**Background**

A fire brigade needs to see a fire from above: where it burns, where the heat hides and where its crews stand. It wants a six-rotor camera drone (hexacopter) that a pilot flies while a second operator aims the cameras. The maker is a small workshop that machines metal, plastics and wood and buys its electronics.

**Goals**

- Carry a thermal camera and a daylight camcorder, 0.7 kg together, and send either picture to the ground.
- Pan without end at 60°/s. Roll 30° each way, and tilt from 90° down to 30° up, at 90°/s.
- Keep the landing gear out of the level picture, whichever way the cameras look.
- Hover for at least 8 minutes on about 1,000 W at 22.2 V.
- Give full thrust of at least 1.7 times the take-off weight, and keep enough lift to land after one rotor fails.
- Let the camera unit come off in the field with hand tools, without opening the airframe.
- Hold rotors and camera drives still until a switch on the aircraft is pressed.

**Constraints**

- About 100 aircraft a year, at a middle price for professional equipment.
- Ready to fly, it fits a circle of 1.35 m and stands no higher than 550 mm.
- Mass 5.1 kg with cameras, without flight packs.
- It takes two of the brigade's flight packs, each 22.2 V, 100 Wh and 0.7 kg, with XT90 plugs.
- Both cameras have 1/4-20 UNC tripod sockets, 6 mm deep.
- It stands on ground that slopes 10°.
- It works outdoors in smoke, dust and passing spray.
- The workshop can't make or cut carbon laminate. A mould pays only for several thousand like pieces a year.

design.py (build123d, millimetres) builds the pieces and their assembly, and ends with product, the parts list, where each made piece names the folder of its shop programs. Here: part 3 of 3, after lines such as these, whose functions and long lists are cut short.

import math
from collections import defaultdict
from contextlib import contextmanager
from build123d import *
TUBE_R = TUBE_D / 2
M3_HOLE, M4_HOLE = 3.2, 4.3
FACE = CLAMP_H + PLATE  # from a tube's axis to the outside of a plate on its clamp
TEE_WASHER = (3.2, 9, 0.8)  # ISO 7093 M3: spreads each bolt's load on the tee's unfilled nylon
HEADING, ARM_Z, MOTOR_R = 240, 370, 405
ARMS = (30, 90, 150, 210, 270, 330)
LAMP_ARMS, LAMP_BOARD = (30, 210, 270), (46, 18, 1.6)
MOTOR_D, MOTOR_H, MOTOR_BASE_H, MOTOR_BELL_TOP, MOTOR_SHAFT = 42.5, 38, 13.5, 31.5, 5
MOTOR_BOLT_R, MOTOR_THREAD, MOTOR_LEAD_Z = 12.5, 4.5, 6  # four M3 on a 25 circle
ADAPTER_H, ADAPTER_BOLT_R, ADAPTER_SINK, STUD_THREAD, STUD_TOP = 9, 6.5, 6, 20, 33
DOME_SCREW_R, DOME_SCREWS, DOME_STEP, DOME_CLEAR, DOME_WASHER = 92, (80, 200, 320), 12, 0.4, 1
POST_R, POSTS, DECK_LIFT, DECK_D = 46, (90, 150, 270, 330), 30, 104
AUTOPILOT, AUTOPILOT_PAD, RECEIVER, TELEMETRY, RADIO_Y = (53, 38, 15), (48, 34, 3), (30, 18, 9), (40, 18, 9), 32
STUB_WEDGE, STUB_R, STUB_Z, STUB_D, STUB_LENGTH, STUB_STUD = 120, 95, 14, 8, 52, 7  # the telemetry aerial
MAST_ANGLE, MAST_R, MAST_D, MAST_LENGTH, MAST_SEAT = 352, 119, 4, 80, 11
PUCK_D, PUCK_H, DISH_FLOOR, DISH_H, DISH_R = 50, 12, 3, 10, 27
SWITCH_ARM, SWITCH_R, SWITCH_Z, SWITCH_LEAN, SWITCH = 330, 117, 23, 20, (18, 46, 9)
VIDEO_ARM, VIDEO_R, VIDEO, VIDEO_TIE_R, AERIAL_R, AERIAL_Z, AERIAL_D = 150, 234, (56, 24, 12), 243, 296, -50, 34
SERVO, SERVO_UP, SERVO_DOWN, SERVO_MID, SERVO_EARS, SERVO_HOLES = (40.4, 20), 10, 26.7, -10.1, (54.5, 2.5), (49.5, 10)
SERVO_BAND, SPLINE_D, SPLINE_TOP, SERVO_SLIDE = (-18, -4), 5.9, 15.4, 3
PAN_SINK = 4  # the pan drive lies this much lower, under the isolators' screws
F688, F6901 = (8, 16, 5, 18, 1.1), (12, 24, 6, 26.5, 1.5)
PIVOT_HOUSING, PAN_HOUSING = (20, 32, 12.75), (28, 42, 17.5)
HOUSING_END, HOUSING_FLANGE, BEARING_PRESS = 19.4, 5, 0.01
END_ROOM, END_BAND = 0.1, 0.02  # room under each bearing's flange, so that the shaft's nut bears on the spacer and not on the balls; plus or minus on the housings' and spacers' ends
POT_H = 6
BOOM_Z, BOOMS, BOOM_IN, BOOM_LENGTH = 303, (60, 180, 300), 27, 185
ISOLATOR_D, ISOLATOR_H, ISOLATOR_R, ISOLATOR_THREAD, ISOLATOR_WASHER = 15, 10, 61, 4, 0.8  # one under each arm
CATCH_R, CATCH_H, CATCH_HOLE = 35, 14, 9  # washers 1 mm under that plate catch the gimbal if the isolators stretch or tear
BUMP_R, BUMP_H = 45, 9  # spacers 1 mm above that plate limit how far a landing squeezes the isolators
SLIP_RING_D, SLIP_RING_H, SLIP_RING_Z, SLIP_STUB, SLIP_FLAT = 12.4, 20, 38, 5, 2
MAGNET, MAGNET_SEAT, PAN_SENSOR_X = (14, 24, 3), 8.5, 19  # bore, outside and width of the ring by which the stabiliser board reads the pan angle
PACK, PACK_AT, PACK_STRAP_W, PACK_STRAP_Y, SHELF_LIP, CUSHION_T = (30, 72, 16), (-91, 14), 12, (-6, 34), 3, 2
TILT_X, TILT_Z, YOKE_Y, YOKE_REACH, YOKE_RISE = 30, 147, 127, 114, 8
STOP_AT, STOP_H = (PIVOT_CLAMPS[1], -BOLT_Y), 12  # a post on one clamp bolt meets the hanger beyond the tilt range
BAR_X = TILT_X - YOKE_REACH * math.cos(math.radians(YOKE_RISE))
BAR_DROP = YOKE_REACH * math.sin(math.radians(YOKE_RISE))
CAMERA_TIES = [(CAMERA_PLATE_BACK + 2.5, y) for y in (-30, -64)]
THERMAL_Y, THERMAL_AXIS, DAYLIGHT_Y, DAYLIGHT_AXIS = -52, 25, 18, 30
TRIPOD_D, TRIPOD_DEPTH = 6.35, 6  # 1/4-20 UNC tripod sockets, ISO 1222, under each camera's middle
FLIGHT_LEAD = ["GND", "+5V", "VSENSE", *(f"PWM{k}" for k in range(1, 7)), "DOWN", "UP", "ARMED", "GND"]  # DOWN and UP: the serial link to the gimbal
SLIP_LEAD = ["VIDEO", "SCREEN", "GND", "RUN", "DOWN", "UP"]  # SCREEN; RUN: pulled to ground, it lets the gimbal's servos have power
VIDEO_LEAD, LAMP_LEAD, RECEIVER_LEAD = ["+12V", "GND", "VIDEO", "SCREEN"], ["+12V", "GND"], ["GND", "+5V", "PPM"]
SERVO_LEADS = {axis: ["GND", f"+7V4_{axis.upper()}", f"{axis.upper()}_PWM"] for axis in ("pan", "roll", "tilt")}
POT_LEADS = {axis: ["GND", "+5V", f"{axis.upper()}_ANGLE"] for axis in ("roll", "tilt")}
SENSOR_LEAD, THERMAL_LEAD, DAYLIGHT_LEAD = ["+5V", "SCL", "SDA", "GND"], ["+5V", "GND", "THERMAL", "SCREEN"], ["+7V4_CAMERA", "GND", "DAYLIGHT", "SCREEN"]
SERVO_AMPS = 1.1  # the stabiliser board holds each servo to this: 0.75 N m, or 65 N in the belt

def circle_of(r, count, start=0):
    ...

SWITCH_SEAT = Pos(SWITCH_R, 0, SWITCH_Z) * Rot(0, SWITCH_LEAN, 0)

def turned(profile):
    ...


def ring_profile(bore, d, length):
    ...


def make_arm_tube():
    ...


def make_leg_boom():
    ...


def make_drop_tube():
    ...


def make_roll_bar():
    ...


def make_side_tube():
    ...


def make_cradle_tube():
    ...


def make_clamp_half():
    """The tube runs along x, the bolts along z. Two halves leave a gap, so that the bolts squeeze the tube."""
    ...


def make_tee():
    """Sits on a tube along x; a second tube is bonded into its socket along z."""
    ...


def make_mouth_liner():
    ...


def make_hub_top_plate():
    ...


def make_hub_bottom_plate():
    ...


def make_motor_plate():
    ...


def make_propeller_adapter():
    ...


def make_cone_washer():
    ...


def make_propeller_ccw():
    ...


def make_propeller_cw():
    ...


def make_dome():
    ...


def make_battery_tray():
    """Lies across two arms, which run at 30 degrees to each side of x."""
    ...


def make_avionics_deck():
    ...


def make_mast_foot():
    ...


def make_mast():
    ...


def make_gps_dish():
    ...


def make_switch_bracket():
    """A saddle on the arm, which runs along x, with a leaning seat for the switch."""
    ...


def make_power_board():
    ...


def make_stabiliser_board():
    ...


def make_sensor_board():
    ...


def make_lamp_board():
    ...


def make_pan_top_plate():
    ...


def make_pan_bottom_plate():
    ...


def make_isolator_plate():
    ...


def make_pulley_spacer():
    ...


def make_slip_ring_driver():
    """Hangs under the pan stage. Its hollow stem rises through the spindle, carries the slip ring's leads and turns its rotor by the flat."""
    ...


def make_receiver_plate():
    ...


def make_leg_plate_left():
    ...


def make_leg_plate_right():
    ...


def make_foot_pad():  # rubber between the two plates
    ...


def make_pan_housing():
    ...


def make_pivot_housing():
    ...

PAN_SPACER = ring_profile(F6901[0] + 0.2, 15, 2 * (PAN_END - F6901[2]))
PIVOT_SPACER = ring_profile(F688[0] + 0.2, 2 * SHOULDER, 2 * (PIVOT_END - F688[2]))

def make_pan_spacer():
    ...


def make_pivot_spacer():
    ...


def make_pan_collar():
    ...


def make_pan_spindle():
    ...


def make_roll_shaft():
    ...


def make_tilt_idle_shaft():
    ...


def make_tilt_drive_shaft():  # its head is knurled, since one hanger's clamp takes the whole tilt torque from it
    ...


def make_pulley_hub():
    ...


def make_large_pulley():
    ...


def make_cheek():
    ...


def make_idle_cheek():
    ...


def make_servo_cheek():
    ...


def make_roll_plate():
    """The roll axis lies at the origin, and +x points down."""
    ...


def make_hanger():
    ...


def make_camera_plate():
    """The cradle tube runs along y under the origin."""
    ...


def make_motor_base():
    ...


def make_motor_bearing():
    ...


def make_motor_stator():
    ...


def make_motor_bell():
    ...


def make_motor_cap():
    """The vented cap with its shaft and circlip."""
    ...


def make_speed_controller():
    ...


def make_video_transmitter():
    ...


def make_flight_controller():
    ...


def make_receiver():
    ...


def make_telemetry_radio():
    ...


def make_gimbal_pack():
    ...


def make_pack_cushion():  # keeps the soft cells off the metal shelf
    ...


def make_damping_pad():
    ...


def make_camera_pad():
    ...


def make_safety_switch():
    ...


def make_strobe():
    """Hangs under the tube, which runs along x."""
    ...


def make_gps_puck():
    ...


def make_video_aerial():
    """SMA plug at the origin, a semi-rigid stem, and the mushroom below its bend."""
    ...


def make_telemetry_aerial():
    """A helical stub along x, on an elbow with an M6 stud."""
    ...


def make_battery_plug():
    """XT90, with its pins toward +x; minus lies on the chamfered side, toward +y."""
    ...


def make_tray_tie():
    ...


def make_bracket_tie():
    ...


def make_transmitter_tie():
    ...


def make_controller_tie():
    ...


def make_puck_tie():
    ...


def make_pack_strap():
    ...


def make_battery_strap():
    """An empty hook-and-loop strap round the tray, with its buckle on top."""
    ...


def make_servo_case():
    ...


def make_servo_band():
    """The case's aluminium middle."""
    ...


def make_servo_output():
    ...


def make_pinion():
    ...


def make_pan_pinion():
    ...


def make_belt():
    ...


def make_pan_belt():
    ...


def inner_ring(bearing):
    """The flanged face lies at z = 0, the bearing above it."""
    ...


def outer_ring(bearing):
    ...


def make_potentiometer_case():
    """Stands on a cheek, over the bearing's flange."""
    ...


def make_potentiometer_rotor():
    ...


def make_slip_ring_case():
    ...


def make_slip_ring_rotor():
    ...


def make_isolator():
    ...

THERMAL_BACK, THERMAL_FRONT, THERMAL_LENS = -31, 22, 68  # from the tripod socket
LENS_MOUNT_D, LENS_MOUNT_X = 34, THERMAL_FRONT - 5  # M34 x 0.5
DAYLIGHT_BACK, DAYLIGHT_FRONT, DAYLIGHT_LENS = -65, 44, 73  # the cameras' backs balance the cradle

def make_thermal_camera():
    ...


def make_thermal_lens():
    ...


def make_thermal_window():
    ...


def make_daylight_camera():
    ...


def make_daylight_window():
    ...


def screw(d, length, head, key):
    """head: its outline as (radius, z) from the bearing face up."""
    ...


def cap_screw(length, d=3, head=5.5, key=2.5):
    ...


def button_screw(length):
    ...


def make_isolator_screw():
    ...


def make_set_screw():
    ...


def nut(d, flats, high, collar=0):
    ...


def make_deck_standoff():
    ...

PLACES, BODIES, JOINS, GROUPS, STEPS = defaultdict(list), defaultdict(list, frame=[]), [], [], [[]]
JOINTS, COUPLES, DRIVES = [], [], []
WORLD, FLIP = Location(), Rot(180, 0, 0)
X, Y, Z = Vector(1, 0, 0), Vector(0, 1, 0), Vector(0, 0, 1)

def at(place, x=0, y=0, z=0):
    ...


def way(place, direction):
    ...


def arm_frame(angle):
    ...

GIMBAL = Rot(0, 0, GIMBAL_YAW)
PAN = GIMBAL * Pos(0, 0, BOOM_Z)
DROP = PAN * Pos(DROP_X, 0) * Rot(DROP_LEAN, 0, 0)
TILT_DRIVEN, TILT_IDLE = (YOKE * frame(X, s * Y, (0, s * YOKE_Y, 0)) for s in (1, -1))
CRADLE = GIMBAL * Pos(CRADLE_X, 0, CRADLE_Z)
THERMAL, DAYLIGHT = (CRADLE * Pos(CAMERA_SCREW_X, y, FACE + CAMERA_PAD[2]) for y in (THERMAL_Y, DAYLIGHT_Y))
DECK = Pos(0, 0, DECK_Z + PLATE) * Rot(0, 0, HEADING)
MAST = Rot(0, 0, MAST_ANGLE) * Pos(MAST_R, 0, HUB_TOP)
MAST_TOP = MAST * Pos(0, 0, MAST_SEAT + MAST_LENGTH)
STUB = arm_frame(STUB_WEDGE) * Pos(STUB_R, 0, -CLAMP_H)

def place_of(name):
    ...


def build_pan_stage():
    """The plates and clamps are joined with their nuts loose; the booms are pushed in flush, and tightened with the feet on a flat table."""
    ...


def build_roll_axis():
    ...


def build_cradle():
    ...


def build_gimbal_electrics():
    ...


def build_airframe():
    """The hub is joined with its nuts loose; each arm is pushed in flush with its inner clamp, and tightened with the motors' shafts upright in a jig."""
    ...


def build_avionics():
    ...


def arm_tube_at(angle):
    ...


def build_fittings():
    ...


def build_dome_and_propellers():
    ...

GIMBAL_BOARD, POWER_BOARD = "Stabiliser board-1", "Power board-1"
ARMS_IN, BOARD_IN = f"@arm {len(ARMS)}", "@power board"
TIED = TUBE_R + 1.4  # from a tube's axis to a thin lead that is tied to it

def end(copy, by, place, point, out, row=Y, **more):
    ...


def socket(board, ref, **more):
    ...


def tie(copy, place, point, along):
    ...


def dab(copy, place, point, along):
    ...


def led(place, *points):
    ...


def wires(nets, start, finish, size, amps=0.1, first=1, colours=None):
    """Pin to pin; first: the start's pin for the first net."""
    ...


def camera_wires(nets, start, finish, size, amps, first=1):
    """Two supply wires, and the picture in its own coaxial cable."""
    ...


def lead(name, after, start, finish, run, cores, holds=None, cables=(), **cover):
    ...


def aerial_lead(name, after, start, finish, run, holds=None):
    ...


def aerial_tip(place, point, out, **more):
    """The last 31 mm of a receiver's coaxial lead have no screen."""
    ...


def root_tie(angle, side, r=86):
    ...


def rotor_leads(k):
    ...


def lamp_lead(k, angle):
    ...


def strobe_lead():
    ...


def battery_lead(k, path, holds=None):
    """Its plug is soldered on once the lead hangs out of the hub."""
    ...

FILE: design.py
def avionics_leads():
    def port(ways, side, y):
        return end("Flight controller-1", f"JST GH {ways}", DECK, (side * AUTOPILOT[0] / 2, y, 11), side * X)

    def whisker(y):
        return end("Receiver-2", "lead", DECK, (-RECEIVER[0] / 2, RADIO_Y + y, 5), -X)
    switch, video_arm, front = arm_frame(SWITCH_ARM) * SWITCH_SEAT, arm_frame(VIDEO_ARM), arm_frame(SWITCH_ARM - 30)
    tail, stub = arm_frame(HEADING - 180), arm_frame(STUB_WEDGE)
    gps, switch_nets, telemetry = ["+5V", "GPS_TX", "GPS_RX", "COMPASS_SCL", "COMPASS_SDA", "GND"], ["+5V", "SAFETY", "SAFETY_LAMP", "BUZZER", "GND"], ["+5V", "RADIO_TX", "RADIO_RX", "GND"]
    puck = MAST_TOP * Rot(0, 0, HEADING - MAST_ANGLE)
    video_supply, video = camera_wires(VIDEO_LEAD, "a", "b", "AWG26", 0.25)
    return [
        lead("Flight controller", "Flight controller-1", socket(POWER_BOARD, "J3"), port(len(FLIGHT_LEAD), -1, -6), [46, *led(DECK, (-39, -3, -2))], wires(FLIGHT_LEAD, "a", "b", "AWG28", 0.6)),
        lead("Pilot's receiver", "Receiver-2", end("Receiver-2", "lead", DECK, (RECEIVER[0] / 2, RADIO_Y, 5), X, pitch=1), port(3, 1, 12),
             [45, *led(DECK, (38, 24, 8))], wires(RECEIVER_LEAD, "a", "b", "AWG28")),
        aerial_lead("Pilot's upper aerial", "Receiver-2", whisker(-7), aerial_tip(DECK, (-23, 20, 34), -Z), [35]),
        aerial_lead("Pilot's lower aerial", "Receiver-2", whisker(-3), aerial_tip(tail, (140, -12, -17), -X),
                    [150, *led(DECK, (-48, 27, 3)), *led(tail, (70, -18, 42), (78, -13, 12), (84, -12, -11)), "rim", 41], {"rim": dab("Hub bottom plate-1", tail, (99, -12, -17), X)}),
        lead("Telemetry", "Telemetry radio-1", end("Telemetry radio-1", "lead", DECK, (TELEMETRY[0] / 2, -RADIO_Y, 5), X, pitch=1), port(4, 1, -12),
             [45, *led(DECK, (39, -24, 8))], wires(telemetry, "a", "b", "AWG28")),
        aerial_lead("Telemetry aerial", "Telemetry radio-1", end("Telemetry aerial-1", "lead", STUB, (0, STUB_D / 2 + 1, STUB_Z), Y, X),
                    end("Telemetry radio-1", "U.FL", DECK, (-14, -RADIO_Y, TELEMETRY[2]), Z, X, exit=way(DECK, -Y)), [125, *led(stub, (88, 17, 2), (76, 15, 26), (62, 14, 62))]),
        lead("GPS", "GPS puck-1", end("GPS puck-1", "lead", puck, (PUCK_D / 2, 0, DISH_H + 1.7), X, pitch=0.8), port(6, -1, 11),
             [70, *led(puck, (36, 0, 3), (24, 3, -9)), "top", 33, "foot", 95, *led(MAST, (11, -6, 0), (0, -12, -16)), "hub", 135, *led(arm_frame(0), (72, -13, 22), (62, -18, 58)), *led(DECK, (-34, 36, 12))],
             wires(gps, "a", "b", "AWG30"), {"top": tie("Mast-1", MAST, (3.6, 0, 66), -Z), "foot": tie("Mast-1", MAST, (3.6, 0, 34), -Z),
                                             "hub": root_tie(SWITCH_ARM, 1)}, cover="sleeve"),
        lead("Safety switch", "Safety switch-1", end("Safety switch-1", "lead", switch, (0, -SWITCH[1] / 2, 4), -Y, X, pitch=1), port(5, 1, 0),
             [65, *led(front, (112, 22, 14), (98, 24, 2)), "hub", 149, *led(front, (72, 14, 22), (62, 17, 54)), *led(DECK, (30, 44, 18), (48, 12, 17))],
             wires(switch_nets, "a", "b", "AWG28"), {"hub": root_tie(SWITCH_ARM, -1)}, cover="sleeve"),
        lead("Video transmitter", "Video transmitter-1", end("Video transmitter-1", "lead", video_arm, (VIDEO_R - VIDEO[0] / 2, 0, -TUBE_R - 5), -X, pitch=1.2), socket(POWER_BOARD, "J5"),
             [17, "arm", 110, *led(video_arm, (150, 14, -10), (110, 22, -2)), "hub", 95, *led(arm_frame(VIDEO_ARM + 30), (68, -12, 24), (59, -14, 52))],
             video_supply, {"arm": tie(arm_tube_at(VIDEO_ARM), video_arm, (190, 0, -TIED), -X), "hub": root_tie(VIDEO_ARM, 1)}, video),
        lead("Slip ring, fixed side", BOARD_IN, end("Slip ring case-1", "lead", WORLD, (0, 0, BOOM_Z + SLIP_RING_Z + SLIP_RING_H), Z, pitch=1), socket(POWER_BOARD, "J4", keyed="reach"),
             [125, *led(stub, (8, -2, 18), (48, -13, 25), (63, -17, 34), (57, -16, 49))], wires(SLIP_LEAD, "a", "b", "AWG28"), cover="twisted")]


def servo_end(k):
    return end(f"Servo case-{k}", "lead", place_of(f"Servo case-{k}"), (SERVO[0] / 2 + SERVO_MID, 0, 4 - SERVO_DOWN), X, pitch=1.4)


def pot_end(k):
    return end(f"Potentiometer case-{k}", "lead", place_of(f"Potentiometer case-{k}"), (-20, 0, POT_H / 2), -X, pitch=1)


def gimbal_leads():
    bar, boom, receiver = GIMBAL * Pos(BAR_X, 0, TILT_Z - BAR_DROP), PAN * Rot(0, 0, BOOMS[0]), place_of("Receiver-1")
    last = f"Pack strap-{len(PACK_STRAP_Y)}"
    daylight_supply, daylight = camera_wires(DAYLIGHT_LEAD, "board", "daylight", "AWG28", 0.4)
    thermal_supply, thermal = camera_wires(THERMAL_LEAD, "board", "thermal", "AWG28", 0.25, first=5)
    roll = {"name": "Roll axis", "after": last,
            "ends": {"board": socket(GIMBAL_BOARD, "J5"), "servo": servo_end(2), "pot": pot_end(1)},
            "holds": {"drop": tie("Drop tube-1", DROP, (0, -TIED - 0.6, -53), -Z)},
            "runs": [{"via": ["board", 140, *led(GIMBAL, (-55, -32, 246), (-115, -30, 270), (-136, -22, 268)), "drop"], "cover": "braid"},
                     ["drop", 41, "servo"], ["drop", 100, *led(DROP, (-17, -8, -81), (-23, 0, -103)), "pot"]],
            "wires": wires(SERVO_LEADS["roll"], "board", "servo", "AWG24", SERVO_AMPS) + wires(POT_LEADS["roll"], "board", "pot", "AWG28", 0.01, first=4)}
    yoke = {"name": "Yoke and cradle", "after": last,
            "ends": {"board": socket(GIMBAL_BOARD, "J7"), "driver": socket(GIMBAL_BOARD, "J6", keyed="reach"), "servo": servo_end(3), "pot": pot_end(2), "sensor": socket("Sensor board-1", "J1"),
                     "daylight": end("Daylight camera-1", "JST GH 4", DAYLIGHT, (-38, -30, 24), -Y, X), "thermal": end("Thermal camera-1", "JST SH 4", THERMAL, (-22, THERMAL_AXIS, 40), Y, X)},
            "holds": {"fork": {"at": at(GIMBAL, -58, 0, 232), "along": [0, 0, -1]},
                      "bar": tie("Roll bar-1", bar, (0, -2, TIED + 1.4), -Y), "outer": tie("Roll bar-1", bar, (0, -85, TIED), -Y), "side": tie("Side tube-2", TILT_IDLE, (-56, 0, TIED), X),
                      "left": tie("Roll bar-1", bar, (0, 72, TIED + 0.3), Y),
                      "plate": tie("Camera plate-1", CRADLE, (*CAMERA_TIES[0], FACE + 2.3), Y), "corner": tie("Camera plate-1", CRADLE, (*CAMERA_TIES[1], FACE + 1.6), -Y)},
            "runs": [["board", 38, "fork"], ["driver", 35, "fork"],
                     {"via": ["fork", 105, *led(GIMBAL, (-72, 6, 172)), "bar"], "cover": "braid"},
                     {"via": ["fork", 145, *led(GIMBAL, (-78, 8, 177), (-83, 44, 157)), "left", 100, *led(GIMBAL, (-64, 97, 134), (-58, 108, 106)), "servo"], "cover": "braid"},
                     {"via": ["bar", 165, *led(GIMBAL, (-78, -30, 163), (-62, -68, 158), (-36, -64, 126)), "plate"], "cover": "braid"},
                     {"via": ["bar", 90, *led(bar, (-6, -28, 23)), "outer", 100, *led(TILT_IDLE, (-104, 20, -16), (-80, 14, 10)), "side", 40, *led(TILT_IDLE, (-39, 0, 22.5)), "pot"], "cover": "sleeve"},
                     ["plate", 39, "daylight"], ["plate", 65, *led(THERMAL, (-31, 38, 22)), "thermal"],
                     {"via": ["plate", 85, *led(THERMAL, (-39, 34, 8), (-36, 20, 14), (-41, 0, 3)), "corner", 149, *led(THERMAL, (-33, -33, 0), (27, -34, 18), (42, -38, 42)), "sensor"], "cover": "sleeve"}],
            "wires": [*wires(SERVO_LEADS["tilt"], "driver", "servo", "AWG24", SERVO_AMPS), *daylight_supply, *thermal_supply,
                      *wires(SENSOR_LEAD, "board", "sensor", "AWG28", 0.01, first=9), *wires(POT_LEADS["tilt"], "board", "pot", "AWG28", 0.01, first=13)],
            "cables": daylight + thermal}
    return [
        roll, yoke,
        lead("Pan servo", last, socket(GIMBAL_BOARD, "J4", keyed="reach"), servo_end(1), [90, *led(GIMBAL, (-34, -46, 248), (-24, -52, 264), (-25, -49, 284))], wires(SERVO_LEADS["pan"], "a", "b", "AWG24", SERVO_AMPS)),
        lead("Operator's receiver", last, socket(GIMBAL_BOARD, "J3"), end("Receiver-1", "lead", receiver, (RECEIVER[0] / 2, 0, 5), X, pitch=1),
             [110, *led(GIMBAL, (-8, 32, 252), (28, 55, 272)), "boom", 50, *led(boom, (104, -10, -28))], wires(RECEIVER_LEAD, "a", "b", "AWG28"), {"boom": tie("Leg boom-1", boom, (88, 0, -TIED), X)}),
        aerial_lead("Operator's aerial", last, end("Receiver-1", "lead", receiver, (RECEIVER[0] / 2, 6, 5), X), aerial_tip(receiver, (RECEIVER[0] / 2 + 45, 6, 5), -X, body="pan"), [45]),
        lead("Gimbal pack", last, socket(GIMBAL_BOARD, "J1"), end("Gimbal pack-1", "lead", place_of("Gimbal pack-1"), (8, -PACK[1] / 2, PACK[2] / 2), -Y, X, pitch=2),
             [105, *led(GIMBAL, (-78, 62, 264), (-62, 42, 236))], wires(["GND", "PACK"], "a", "b", "AWG20", 4, colours=["black", "red"])),
        lead("Slip ring, turning side", last, socket(GIMBAL_BOARD, "J2", fitted_in_place=True), end("Slip ring rotor-1", "lead", PAN, (0, 0, SLIP_RING_Z - 5), -Z, pitch=1),
             [140, *led(GIMBAL, (-21, -16, 238), (0, 0, 238))], wires(SLIP_LEAD, "a", "b", "AWG28"), cover="twisted", dressed=True)]


def harnesses():
    return [*(harness for k in range(len(ARMS)) for harness in rotor_leads(k)),
            *(lamp_lead(k, angle) for k, angle in enumerate(LAMP_ARMS)), strobe_lead(),
            battery_lead(1, [131, *led(arm_frame(0), (102, 16, -4), (81, 15, 16), (68, 22, 42), (48, 25, 53))]),
            battery_lead(2, [56, "arm", 149, *led(arm_frame(HEADING), (108, -30, -2), (81, -15, 16), (68, -22, 42), (48, -25, 53))],
                         {"arm": tie(arm_tube_at(HEADING - 30), arm_frame(HEADING - 30), (152, 17.2, -5.7), -X)}),
            *avionics_leads(), *gimbal_leads()]


# ---------------------------------------------------------------- list of pieces

def thread(d, pitch, start, end, male=False, points=((0, 0),)):
    return [{"male": male, "d": d, "pitch": pitch, "from": [x, y, start], "to": [x, y, end]} for x, y in points]


def made(names, material, finish, **more):
    return {name: {"folder": name.lower().replace(" ", "_"), "material": material, "finish": finish, **more} for name in names.split(", ")}


def bought(name, material, finish, grams, **more):
    return {"bought": name, "material": material, "finish": finish, "grams": grams, **more}

def piece_list():
    laminate, black, anodised, red = "#26272a plastic", "#1b1b1d plastic", "black anodised", "#c8241c plastic"
    motor = "brushless outrunner motor 3520, 400 KV, 25.2 V 25 A, shaft 5"
    servo = "hobby servo standard 60 g, digital, turns on and on, 7.4 V, 2 N m and 3 A at stall"
    thermal, daylight = "thermal camera 640 x 512 with 35 mm lens, 5 V 1.2 W", "HD camcorder with zoom lens, 7.4 V 3 W"
    video, pot, slip = "video transmitter 5.8 GHz with mushroom aerial, 12 V 3 W", "hollow-shaft potentiometer 10k, bore 8", "capsule slip ring 12.4 mm, 6 ways, 2 A, flat on the rotor"
    pan_bearing, pivot_bearing = "flanged ball bearing F6901ZZ 12 x 24 x 6", "flanged ball bearing F688ZZ 8 x 16 x 5"
    tripod = thread(TRIPOD_D, 1.27, 0, TRIPOD_DEPTH)
    mount = {"d": LENS_MOUNT_D, "pitch": 0.5, "from": [THERMAL_FRONT, 0, THERMAL_AXIS], "to": [LENS_MOUNT_X, 0, THERMAL_AXIS]}
    return {
        **made("Arm tube, Leg boom, Drop tube, Roll bar, Side tube, Cradle tube, Mast", "aluminium 7075-T6", anodised),
        **made("Hub top plate, Hub bottom plate, Motor plate, Pan top plate, Pan bottom plate, Isolator plate, Pulley spacer, Servo cheek, Roll plate, Hanger", "aluminium 7075-T6", anodised),
        **made("Battery tray, Avionics deck, Receiver plate, Cheek, Idle cheek, Camera plate", "phenolic laminate", laminate),
        **made("Clamp half", "PA6-GF30", black),
        **made("Tee, Slip ring driver", "PA12", black),
        **made("Switch bracket", "PA12", "white plastic"),
        **made("Mouth liner", "ABS", red),
        **made("GPS dish", "ABS", black),
        **made("Dome", "PC", "#f2321c plastic"),
        **made("Propeller CW, Propeller CCW", "beech", "#f2cc62 paint"),
        **made("Propeller adapter, Cone washer, Mast foot, Leg plate left, Leg plate right, Pan housing, Pivot housing, Pulley hub, Large pulley", "aluminium 6061-T6", anodised),
        **made("Pan spacer, Pivot spacer, Pan collar", "aluminium 6061-T6", "aluminium"),
        **made("Pan spindle, Roll shaft, Tilt idle shaft, Tilt drive shaft", "aluminium 7075-T6", "aluminium"),
        **made("Foot pad, Camera pad", "rubber EPDM", "black rubber"),
        **made("Damping pad, Pack cushion", "foam", "grey plastic"),
        **made("Power board, Stabiliser board", "FR4", black),
        **made("Sensor board", "FR4", "#2040a0 plastic"),
        **made("Lamp board", "FR4", "white plastic"),
        "Motor base": bought(motor, "aluminium", "aluminium", 24, threads=thread(3, 0.5, 0, MOTOR_THREAD, points=circle_of(MOTOR_BOLT_R, 4, 45))),
        "Motor bearing": bought(motor, "bearing steel", "steel", 2),
        "Motor stator": bought(motor, "copper on silicon steel", "copper", 100),
        "Motor bell": bought(motor, "steel", "black paint", 50),
        "Motor cap": bought(motor, "aluminium and steel", "aluminium", 22, threads=thread(2.5, 0.45, MOTOR_H, MOTOR_H - 4, points=circle_of(ADAPTER_BOLT_R, 3))),
        "Speed controller": bought("brushless speed controller 40 A, 6S, sensorless, opto, with long motor leads", "circuit board in shrink sleeve", red, 26),
        "Flight controller": bought("flight controller with gyros, accelerometers and barometer, 5 V 2 W", "aluminium", "grey paint", 45),
        "Receiver": bought("radio receiver 2.4 GHz with coaxial aerials, PPM, 5 V", "ABS", black, 8),
        "Telemetry radio": bought("telemetry radio 433 MHz, 5 V 0.5 W", "ABS", black, 14),
        "Telemetry aerial": bought("helical stub aerial 433 MHz, right-angle, M6 stud, with coaxial lead", "TPE and brass", black, 7, threads=thread(6, 1, 0, -STUB_STUD, True)),
        "GPS puck": bought("GPS and compass puck 50 mm, 5 V", "ABS", "white plastic", 27),
        "Safety switch": bought("safety switch with buzzer and status lamp, 5 V", "ABS", "white plastic", 12),
        "Strobe": bought("LED strobe for 25 mm tube, 12 V 0.5 W", "PC", "#c9c8c0 plastic", 4),
        "Video transmitter": bought(video, "circuit board in shrink sleeve", "#c4503c plastic", 22),
        "Video aerial": bought(video, "ABS and coaxial cable", black, 12),
        "Battery plug": bought("XT90 cable plug with hood, 45 A, 90 A for seconds", "nylon", "#e8b820 plastic", 8),
        "Battery strap": bought("hook-and-loop battery strap with buckle", "fabric", "#2c2c2e plastic", 7, flexible=True),
        "Gimbal pack": bought("lithium polymer battery pack 2S 7.4 V 1 Ah 25C, with 15 A protection board and thermistor", "cells in shrink sleeve", red, 62),
        "Pack strap": bought("hook-and-loop strap 12 x 150", "fabric", black, 2, flexible=True),
        **{name: bought("cable tie 2.5 x 160, nylon, 80 N", "pa66", black, 0.45, flexible=True) for name in ("Tray tie", "Bracket tie", "Transmitter tie", "Controller tie", "Puck tie")},
        "Servo case": bought(servo, "pa6, glass-filled", black, 52),
        "Servo band": bought(servo, "aluminium", "#d9701e paint", 6),
        "Servo output": bought(servo, "steel", "steel", 2, threads=thread(3, 0.5, SPLINE_TOP, SPLINE_TOP - 5)),
        "Pinion": bought("timing pulley HTD 3M, 24 teeth, 6 mm belt, 25-tooth servo spline", "aluminium", anodised, 7),
        "Pan pinion": bought("timing pulley HTD 3M, 20 teeth, 6 mm belt, 25-tooth servo spline", "aluminium", anodised, 5),
        **{name: bought("timing belt round-tooth 3 mm, 6 wide, endless, 345 long, 115 teeth", "rubber", "black rubber", 5, flexible=True) for name in ("Belt", "Pan belt")},
        "Potentiometer case": bought(pot, "PBT", black, 6),
        "Potentiometer rotor": bought(pot, "brass", "brass", 2),
        "Slip ring case": bought(slip, "ABS", black, 6),
        "Slip ring rotor": bought(slip, "ABS", black, 2),
        "Isolator": bought("rubber buffer mount 15 x 10 M4, two tapped holes, 40 Shore A, 140 N", "rubber on steel bushes", "black rubber", 5,
                           threads=thread(4, 0.7, 0, ISOLATOR_THREAD) + thread(4, 0.7, ISOLATOR_H, ISOLATOR_H - ISOLATOR_THREAD)),
        "Pan magnet": bought("ring magnet 24 x 14 x 3, magnetised across its diameter", "neodymium", "nickel", 6.7),
        "Thermal camera": bought(thermal, "aluminium", "#a82424 paint", 170, threads=[*tripod, {"male": False, **mount}]),
        "Thermal lens": bought(thermal, "aluminium", anodised, 100, threads=[{"male": True, **mount}]),
        "Thermal window": bought(thermal, "germanium", "#6a5058 paint", 10),
        "Daylight camera": bought(daylight, "ABS", "#222226 plastic", 410, threads=tripod),
        "Daylight window": bought(daylight, "glass", "#33363c paint", 10),
        "Pan bearing outer": bought(pan_bearing, "bearing steel", "steel", 8),
        "Pan bearing inner": bought(pan_bearing, "bearing steel", "steel", 4),
        "Pivot bearing outer": bought(pivot_bearing, "bearing steel", "steel", 3),
        "Pivot bearing inner": bought(pivot_bearing, "bearing steel", "steel", 1.3),
        "Deck standoff": bought("male-female hexagon standoff M3 x 30 + 6, 5.5 across flats, aluminium", "aluminium", "aluminium", 2.1, threads=thread(3, 0.5, -0.75, -6, True) + thread(3, 0.5, DECK_LIFT, DECK_LIFT - 6)),
        **{f"Spacer M3x{n}": bought(f"aluminium round spacer M3 x {n}, threaded, outside 6", "aluminium", "aluminium", 0.06 * n, threads=thread(3, 0.5, 0, n)) for n in (BUMP_H, 10, 12, CATCH_H)},
        "Servo spacer": bought("aluminium round spacer 3.2 x 6 x 4", "aluminium", "aluminium", 0.2),
        "Stop post": bought("hexagon spacer M3 x 12, threaded, 5.5 across flats", "aluminium", anodised, 0.6, threads=thread(3, 0.5, 0, STOP_H)),
        "Camera screw": bought("button head socket screw 1/4-20 UNC x 7/16", "steel", "steel", 4, threads=thread(TRIPOD_D, 1.27, 0, -11, True)),
        "Catch washer": bought("penny washer 3.2 x 12 x 1", "steel", "steel", 0.8),
        "Tee washer": bought("large washer ISO 7093, 3.2 x 9 x 0.8", "steel", "stainless steel", 0.35),
        "Dome washer": bought("rubber washer 3.2 x 6 x 1", "rubber EPDM", "black rubber", 0.03),
        "Dome screw": {"bought": "ISO7380 M3x8"},
        "Clamp bolt": {"bought": "ISO4762 M3x45", "finish": "stainless steel"},
        "Sensor bolt": {"bought": "ISO4762 M3x50", "finish": "stainless steel"},
        "Long clamp bolt": {"bought": "ISO4762 M3x50", "finish": "stainless steel"},
        "Isolator screw": {"bought": "ISO7380 M4x6", "finish": "stainless steel"},
        "Tee bolt": {"bought": "ISO4762 M3x40", "finish": "stainless steel"},
        "Adapter screw": {"bought": "ISO4762 M2.5x6"},
        **{f"Button screw M3x{n}": {"bought": f"ISO7380 M3x{n}", "finish": "stainless steel"} for n in (6, 8, 10, 12, 14, 16)},
        "Set screw": {"bought": "ISO4026 M3x4"},
        "Lock nut M3": {"bought": "ISO10511 M3"},
        "Lock nut M6": {"bought": "ISO7040 M6"},
        "Thin nut M12": {"bought": "ISO4035 M12x1", "finish": "stainless steel"},
        "Thin nut M6": {"bought": "ISO4035 M6"},
        "Washer M4": {"bought": "ISO7089 M4"},
        "Washer M6": {"bought": "ISO7089 M6"},
    }


def stack_bands(kind, housing, bearing, spacer):
    """The faces that set a pair of bearings' end room."""
    rim = (housing[0] + bearing[1]) / 4
    (bore, _), (outside, length) = spacer[0], spacer[2]
    wall = (bore + outside) / 2
    return {f"{kind} housing": {"features": [{"at": [rim, 0, side * HOUSING_END], "place": END_BAND} for side in (-1, 1)]},
            f"{kind} spacer": {"datums": [[wall, 0, 0]], "features": [{"at": [wall, 0, length], "place": END_BAND}]}}


def copies(piece, shape):
    return [place * shape for place in PLACES[piece]]


def spin(turns):
    """Neighbouring rotors turn opposite ways."""
    return {f"rotor {k + 1}": 360 * turns * (1 if k % 2 else -1) for k in range(len(ARMS))}


if __name__ == "__main__":
    build_pan_stage()
    build_roll_axis()
    build_cradle()
    build_gimbal_electrics()
    build_airframe()
    build_avionics()
    build_fittings()
    build_dome_and_propellers()

    assembly = Compound(children=[
        *copies("Arm tube", make_arm_tube()),  # Arm tube
        *copies("Leg boom", make_leg_boom()),  # Leg boom
        *copies("Drop tube", make_drop_tube()),  # Drop tube
        *copies("Roll bar", make_roll_bar()),  # Roll bar
        *copies("Side tube", make_side_tube()),  # Side tube
        *copies("Cradle tube", make_cradle_tube()),  # Cradle tube
        *copies("Mast", make_mast()),  # Mast
        *copies("Hub top plate", make_hub_top_plate()),  # Hub top plate
        *copies("Hub bottom plate", make_hub_bottom_plate()),  # Hub bottom plate
        *copies("Motor plate", make_motor_plate()),  # Motor plate
        *copies("Battery tray", make_battery_tray()),  # Battery tray
        *copies("Avionics deck", make_avionics_deck()),  # Avionics deck
        *copies("Pan top plate", make_pan_top_plate()),  # Pan top plate
        *copies("Pan bottom plate", make_pan_bottom_plate()),  # Pan bottom plate
        *copies("Isolator plate", make_isolator_plate()),  # Isolator plate
        *copies("Pulley spacer", make_pulley_spacer()),  # Pulley spacer
        *copies("Receiver plate", make_receiver_plate()),  # Receiver plate
        *copies("Cheek", make_cheek()),  # Cheek
        *copies("Idle cheek", make_idle_cheek()),  # Idle cheek
        *copies("Servo cheek", make_servo_cheek()),  # Servo cheek
        *copies("Roll plate", make_roll_plate()),  # Roll plate
        *copies("Hanger", make_hanger()),  # Hanger
        *copies("Camera plate", make_camera_plate()),  # Camera plate
        *copies("Clamp half", make_clamp_half()),  # Clamp half
        *copies("Tee", make_tee()),  # Tee
        *copies("Switch bracket", make_switch_bracket()),  # Switch bracket
        *copies("Slip ring driver", make_slip_ring_driver()),  # Slip ring driver
        *copies("Mouth liner", make_mouth_liner()),  # Mouth liner
        *copies("GPS dish", make_gps_dish()),  # GPS dish
        *copies("Dome", make_dome()),  # Dome
        *copies("Propeller CW", make_propeller_cw()),  # Propeller CW
        *copies("Propeller CCW", make_propeller_ccw()),  # Propeller CCW
        *copies("Propeller adapter", make_propeller_adapter()),  # Propeller adapter
        *copies("Cone washer", make_cone_washer()),  # Cone washer
        *copies("Mast foot", make_mast_foot()),  # Mast foot
        *copies("Leg plate left", make_leg_plate_left()),  # Leg plate left
        *copies("Leg plate right", make_leg_plate_right()),  # Leg plate right
        *copies("Foot pad", make_foot_pad()),  # Foot pad
        *copies("Camera pad", make_camera_pad()),  # Camera pad
        *copies("Damping pad", make_damping_pad()),  # Damping pad
        *copies("Pack cushion", make_pack_cushion()),  # Pack cushion
        *copies("Pan housing", make_pan_housing()),  # Pan housing
        *copies("Pivot housing", make_pivot_housing()),  # Pivot housing
        *copies("Pan spacer", make_pan_spacer()),  # Pan spacer
        *copies("Pivot spacer", make_pivot_spacer()),  # Pivot spacer
        *copies("Pan collar", make_pan_collar()),  # Pan collar
        *copies("Pan spindle", make_pan_spindle()),  # Pan spindle
        *copies("Roll shaft", make_roll_shaft()),  # Roll shaft
        *copies("Tilt idle shaft", make_tilt_idle_shaft()),  # Tilt idle shaft
        *copies("Tilt drive shaft", make_tilt_drive_shaft()),  # Tilt drive shaft
        *copies("Pulley hub", make_pulley_hub()),  # Pulley hub
        *copies("Large pulley", make_large_pulley()),  # Large pulley
        *copies("Power board", make_power_board()),  # Power board
        *copies("Stabiliser board", make_stabiliser_board()),  # Stabiliser board
        *copies("Sensor board", make_sensor_board()),  # Sensor board
        *copies("Lamp board", make_lamp_board()),  # Lamp board
        *copies("Motor base", make_motor_base()),  # Motor base
        *copies("Motor bearing", make_motor_bearing()),  # Motor bearing
        *copies("Motor stator", make_motor_stator()),  # Motor stator
        *copies("Motor bell", make_motor_bell()),  # Motor bell
        *copies("Motor cap", make_motor_cap()),  # Motor cap
        *copies("Speed controller", make_speed_controller()),  # Speed controller
        *copies("Flight controller", make_flight_controller()),  # Flight controller
        *copies("Receiver", make_receiver()),  # Receiver
        *copies("Telemetry radio", make_telemetry_radio()),  # Telemetry radio
        *copies("Telemetry aerial", make_telemetry_aerial()),  # Telemetry aerial
        *copies("GPS puck", make_gps_puck()),  # GPS puck
        *copies("Safety switch", make_safety_switch()),  # Safety switch
        *copies("Strobe", make_strobe()),  # Strobe
        *copies("Video transmitter", make_video_transmitter()),  # Video transmitter
        *copies("Video aerial", make_video_aerial()),  # Video aerial
        *copies("Battery plug", make_battery_plug()),  # Battery plug
        *copies("Battery strap", make_battery_strap()),  # Battery strap
        *copies("Gimbal pack", make_gimbal_pack()),  # Gimbal pack
        *copies("Pack strap", make_pack_strap()),  # Pack strap
        *copies("Tray tie", make_tray_tie()),  # Tray tie
        *copies("Bracket tie", make_bracket_tie()),  # Bracket tie
        *copies("Transmitter tie", make_transmitter_tie()),  # Transmitter tie
        *copies("Controller tie", make_controller_tie()),  # Controller tie
        *copies("Puck tie", make_puck_tie()),  # Puck tie
        *copies("Servo case", make_servo_case()),  # Servo case
        *copies("Servo band", make_servo_band()),  # Servo band
        *copies("Servo output", make_servo_output()),  # Servo output
        *copies("Pinion", make_pinion()),  # Pinion
        *copies("Pan pinion", make_pan_pinion()),  # Pan pinion
        *copies("Belt", make_belt()),  # Belt
        *copies("Pan belt", make_pan_belt()),  # Pan belt
        *copies("Potentiometer case", make_potentiometer_case()),  # Potentiometer case
        *copies("Potentiometer rotor", make_potentiometer_rotor()),  # Potentiometer rotor
        *copies("Slip ring case", make_slip_ring_case()),  # Slip ring case
        *copies("Slip ring rotor", make_slip_ring_rotor()),  # Slip ring rotor
        *copies("Isolator", make_isolator()),  # Isolator
        *copies("Pan magnet", turned(ring_profile(*MAGNET))),  # Pan magnet
        *copies("Thermal camera", make_thermal_camera()),  # Thermal camera
        *copies("Thermal lens", make_thermal_lens()),  # Thermal lens
        *copies("Thermal window", make_thermal_window()),  # Thermal window
        *copies("Daylight camera", make_daylight_camera()),  # Daylight camera
        *copies("Daylight window", make_daylight_window()),  # Daylight window
        *copies("Deck standoff", make_deck_standoff()),  # Deck standoff
        *copies("Set screw", make_set_screw()),  # Set screw
        *copies("Pan bearing outer", outer_ring(F6901)),  # Pan bearing outer
        *copies("Pan bearing inner", inner_ring(F6901)),  # Pan bearing inner
        *copies("Pivot bearing outer", outer_ring(F688)),  # Pivot bearing outer
        *copies("Pivot bearing inner", inner_ring(F688)),  # Pivot bearing inner
        *copies("Clamp bolt", cap_screw(45)),  # Clamp bolt
        *copies("Sensor bolt", cap_screw(50)),  # Sensor bolt
        *copies("Long clamp bolt", cap_screw(50)),  # Long clamp bolt
        *copies("Isolator screw", make_isolator_screw()),  # Isolator screw
        *copies("Tee bolt", cap_screw(40)),  # Tee bolt
        *copies("Adapter screw", cap_screw(6, 2.5, 4.5, 2)),  # Adapter screw
        *copies("Camera screw", screw(TRIPOD_D, 11, [(5.5, 0), (5.5, 1), (3, 3.4)], 4)),  # Camera screw
        *copies("Button screw M3x6", button_screw(6)),  # Button screw M3x6
        *copies("Button screw M3x8", button_screw(8)),  # Button screw M3x8
        *copies("Button screw M3x10", button_screw(10)),  # Button screw M3x10
        *copies("Button screw M3x12", button_screw(12)),  # Button screw M3x12
        *copies("Button screw M3x14", button_screw(14)),  # Button screw M3x14
        *copies("Button screw M3x16", button_screw(16)),  # Button screw M3x16
        *copies("Lock nut M3", nut(3, 5.5, 2.4, 1.6)),  # Lock nut M3
        *copies("Lock nut M6", nut(6, 10, 5.2, 1.8)),  # Lock nut M6
        *copies("Thin nut M12", nut(12, 18, 6)),  # Thin nut M12
        *copies("Thin nut M6", nut(6, 10, 3)),  # Thin nut M6
        *copies("Stop post", nut(3, 5.5, STOP_H)),  # Stop post
        *copies("Washer M4", turned(ring_profile(M4_HOLE, 9, ISOLATOR_WASHER))),  # Washer M4
        *copies("Washer M6", turned(ring_profile(6.4, 12, 1.6))),  # Washer M6
        *copies("Tee washer", turned(ring_profile(*TEE_WASHER))),  # Tee washer
        *copies("Dome washer", turned(ring_profile(3.2, 6, DOME_WASHER))),  # Dome washer
        *copies("Dome screw", button_screw(8)),  # Dome screw
        *copies("Catch washer", turned(ring_profile(3.2, 12, 1))),  # Catch washer
        *copies("Spacer M3x9", turned(ring_profile(3, 6, BUMP_H))),  # Spacer M3x9
        *copies("Spacer M3x10", turned(ring_profile(3, 6, 10))),  # Spacer M3x10
        *copies("Spacer M3x12", turned(ring_profile(3, 6, 12))),  # Spacer M3x12
        *copies("Spacer M3x14", turned(ring_profile(3, 6, CATCH_H))),  # Spacer M3x14
        *copies("Servo spacer", turned(ring_profile(M3_HOLE, 6, PAN_SINK))),  # Servo spacer
    ])

    product = {
        "name": "Fire brigade hexacopter camera drone",
        "yearly": 100,
        "pieces": piece_list(),
        "bodies": dict(BODIES),
        # "glue" under the radios, flight controller, pad, cushion, puck, switch, strobe and lamp boards is double-sided tape
        # "press" on a bearing is a light fit in a reamed seat; its flange and the shaft's nut hold it
        # Each screw without a lock nut goes in with threadlocker, except the dome's three, which their rubber washers lock
        "joins": JOINS,
        "tolerances": {**stack_bands("Pan", PAN_HOUSING, F6901, PAN_SPACER), **stack_bands("Pivot", PIVOT_HOUSING, F688, PIVOT_SPACER)},
        "joints": JOINTS,
        "couples": COUPLES,
        "drives": DRIVES,
        "tools": [{"on": "Camera plate-1", "at": at(DAYLIGHT, DAYLIGHT_LENS / 3, (THERMAL_Y - DAYLIGHT_Y) / 2, DAYLIGHT_AXIS), "payload_kg": 0.7}],
        "balances": True,
        "harnesses": harnesses(),
        "order": GROUPS + STEPS[0],
        "show": [
            {"move": {**spin(3), "pan": 65, "tilt": -90}, "seconds": 1.2, "steady": True},
            {"move": {**spin(6), "pan": 130, "roll": 30}, "seconds": 1.2, "steady": True},
            {"move": {**spin(10), "pan": 220, "tilt": 30}, "seconds": 1.6, "steady": True},
            {"move": {**spin(13), "pan": 290, "tilt": -45, "roll": -30}, "seconds": 1.2, "steady": True},
            {"move": {**spin(16), "pan": 360, "tilt": 0, "roll": 0}, "seconds": 1.2, "steady": True}],
        "carries": [{"on": [f"Battery tray-{k}"], "newtons": 7} for k in (1, 2)],  # a flight pack of 0.7 kg on each
        "spec": {"grams": 5100, "volts": 22.2, "watts": 1000,
                 "loads": [{"on": f"Motor plate-{k + 1}", "newtons": 24, "way": [0, 0, 1]} for k in range(len(ARMS))]},  # full thrust
    }
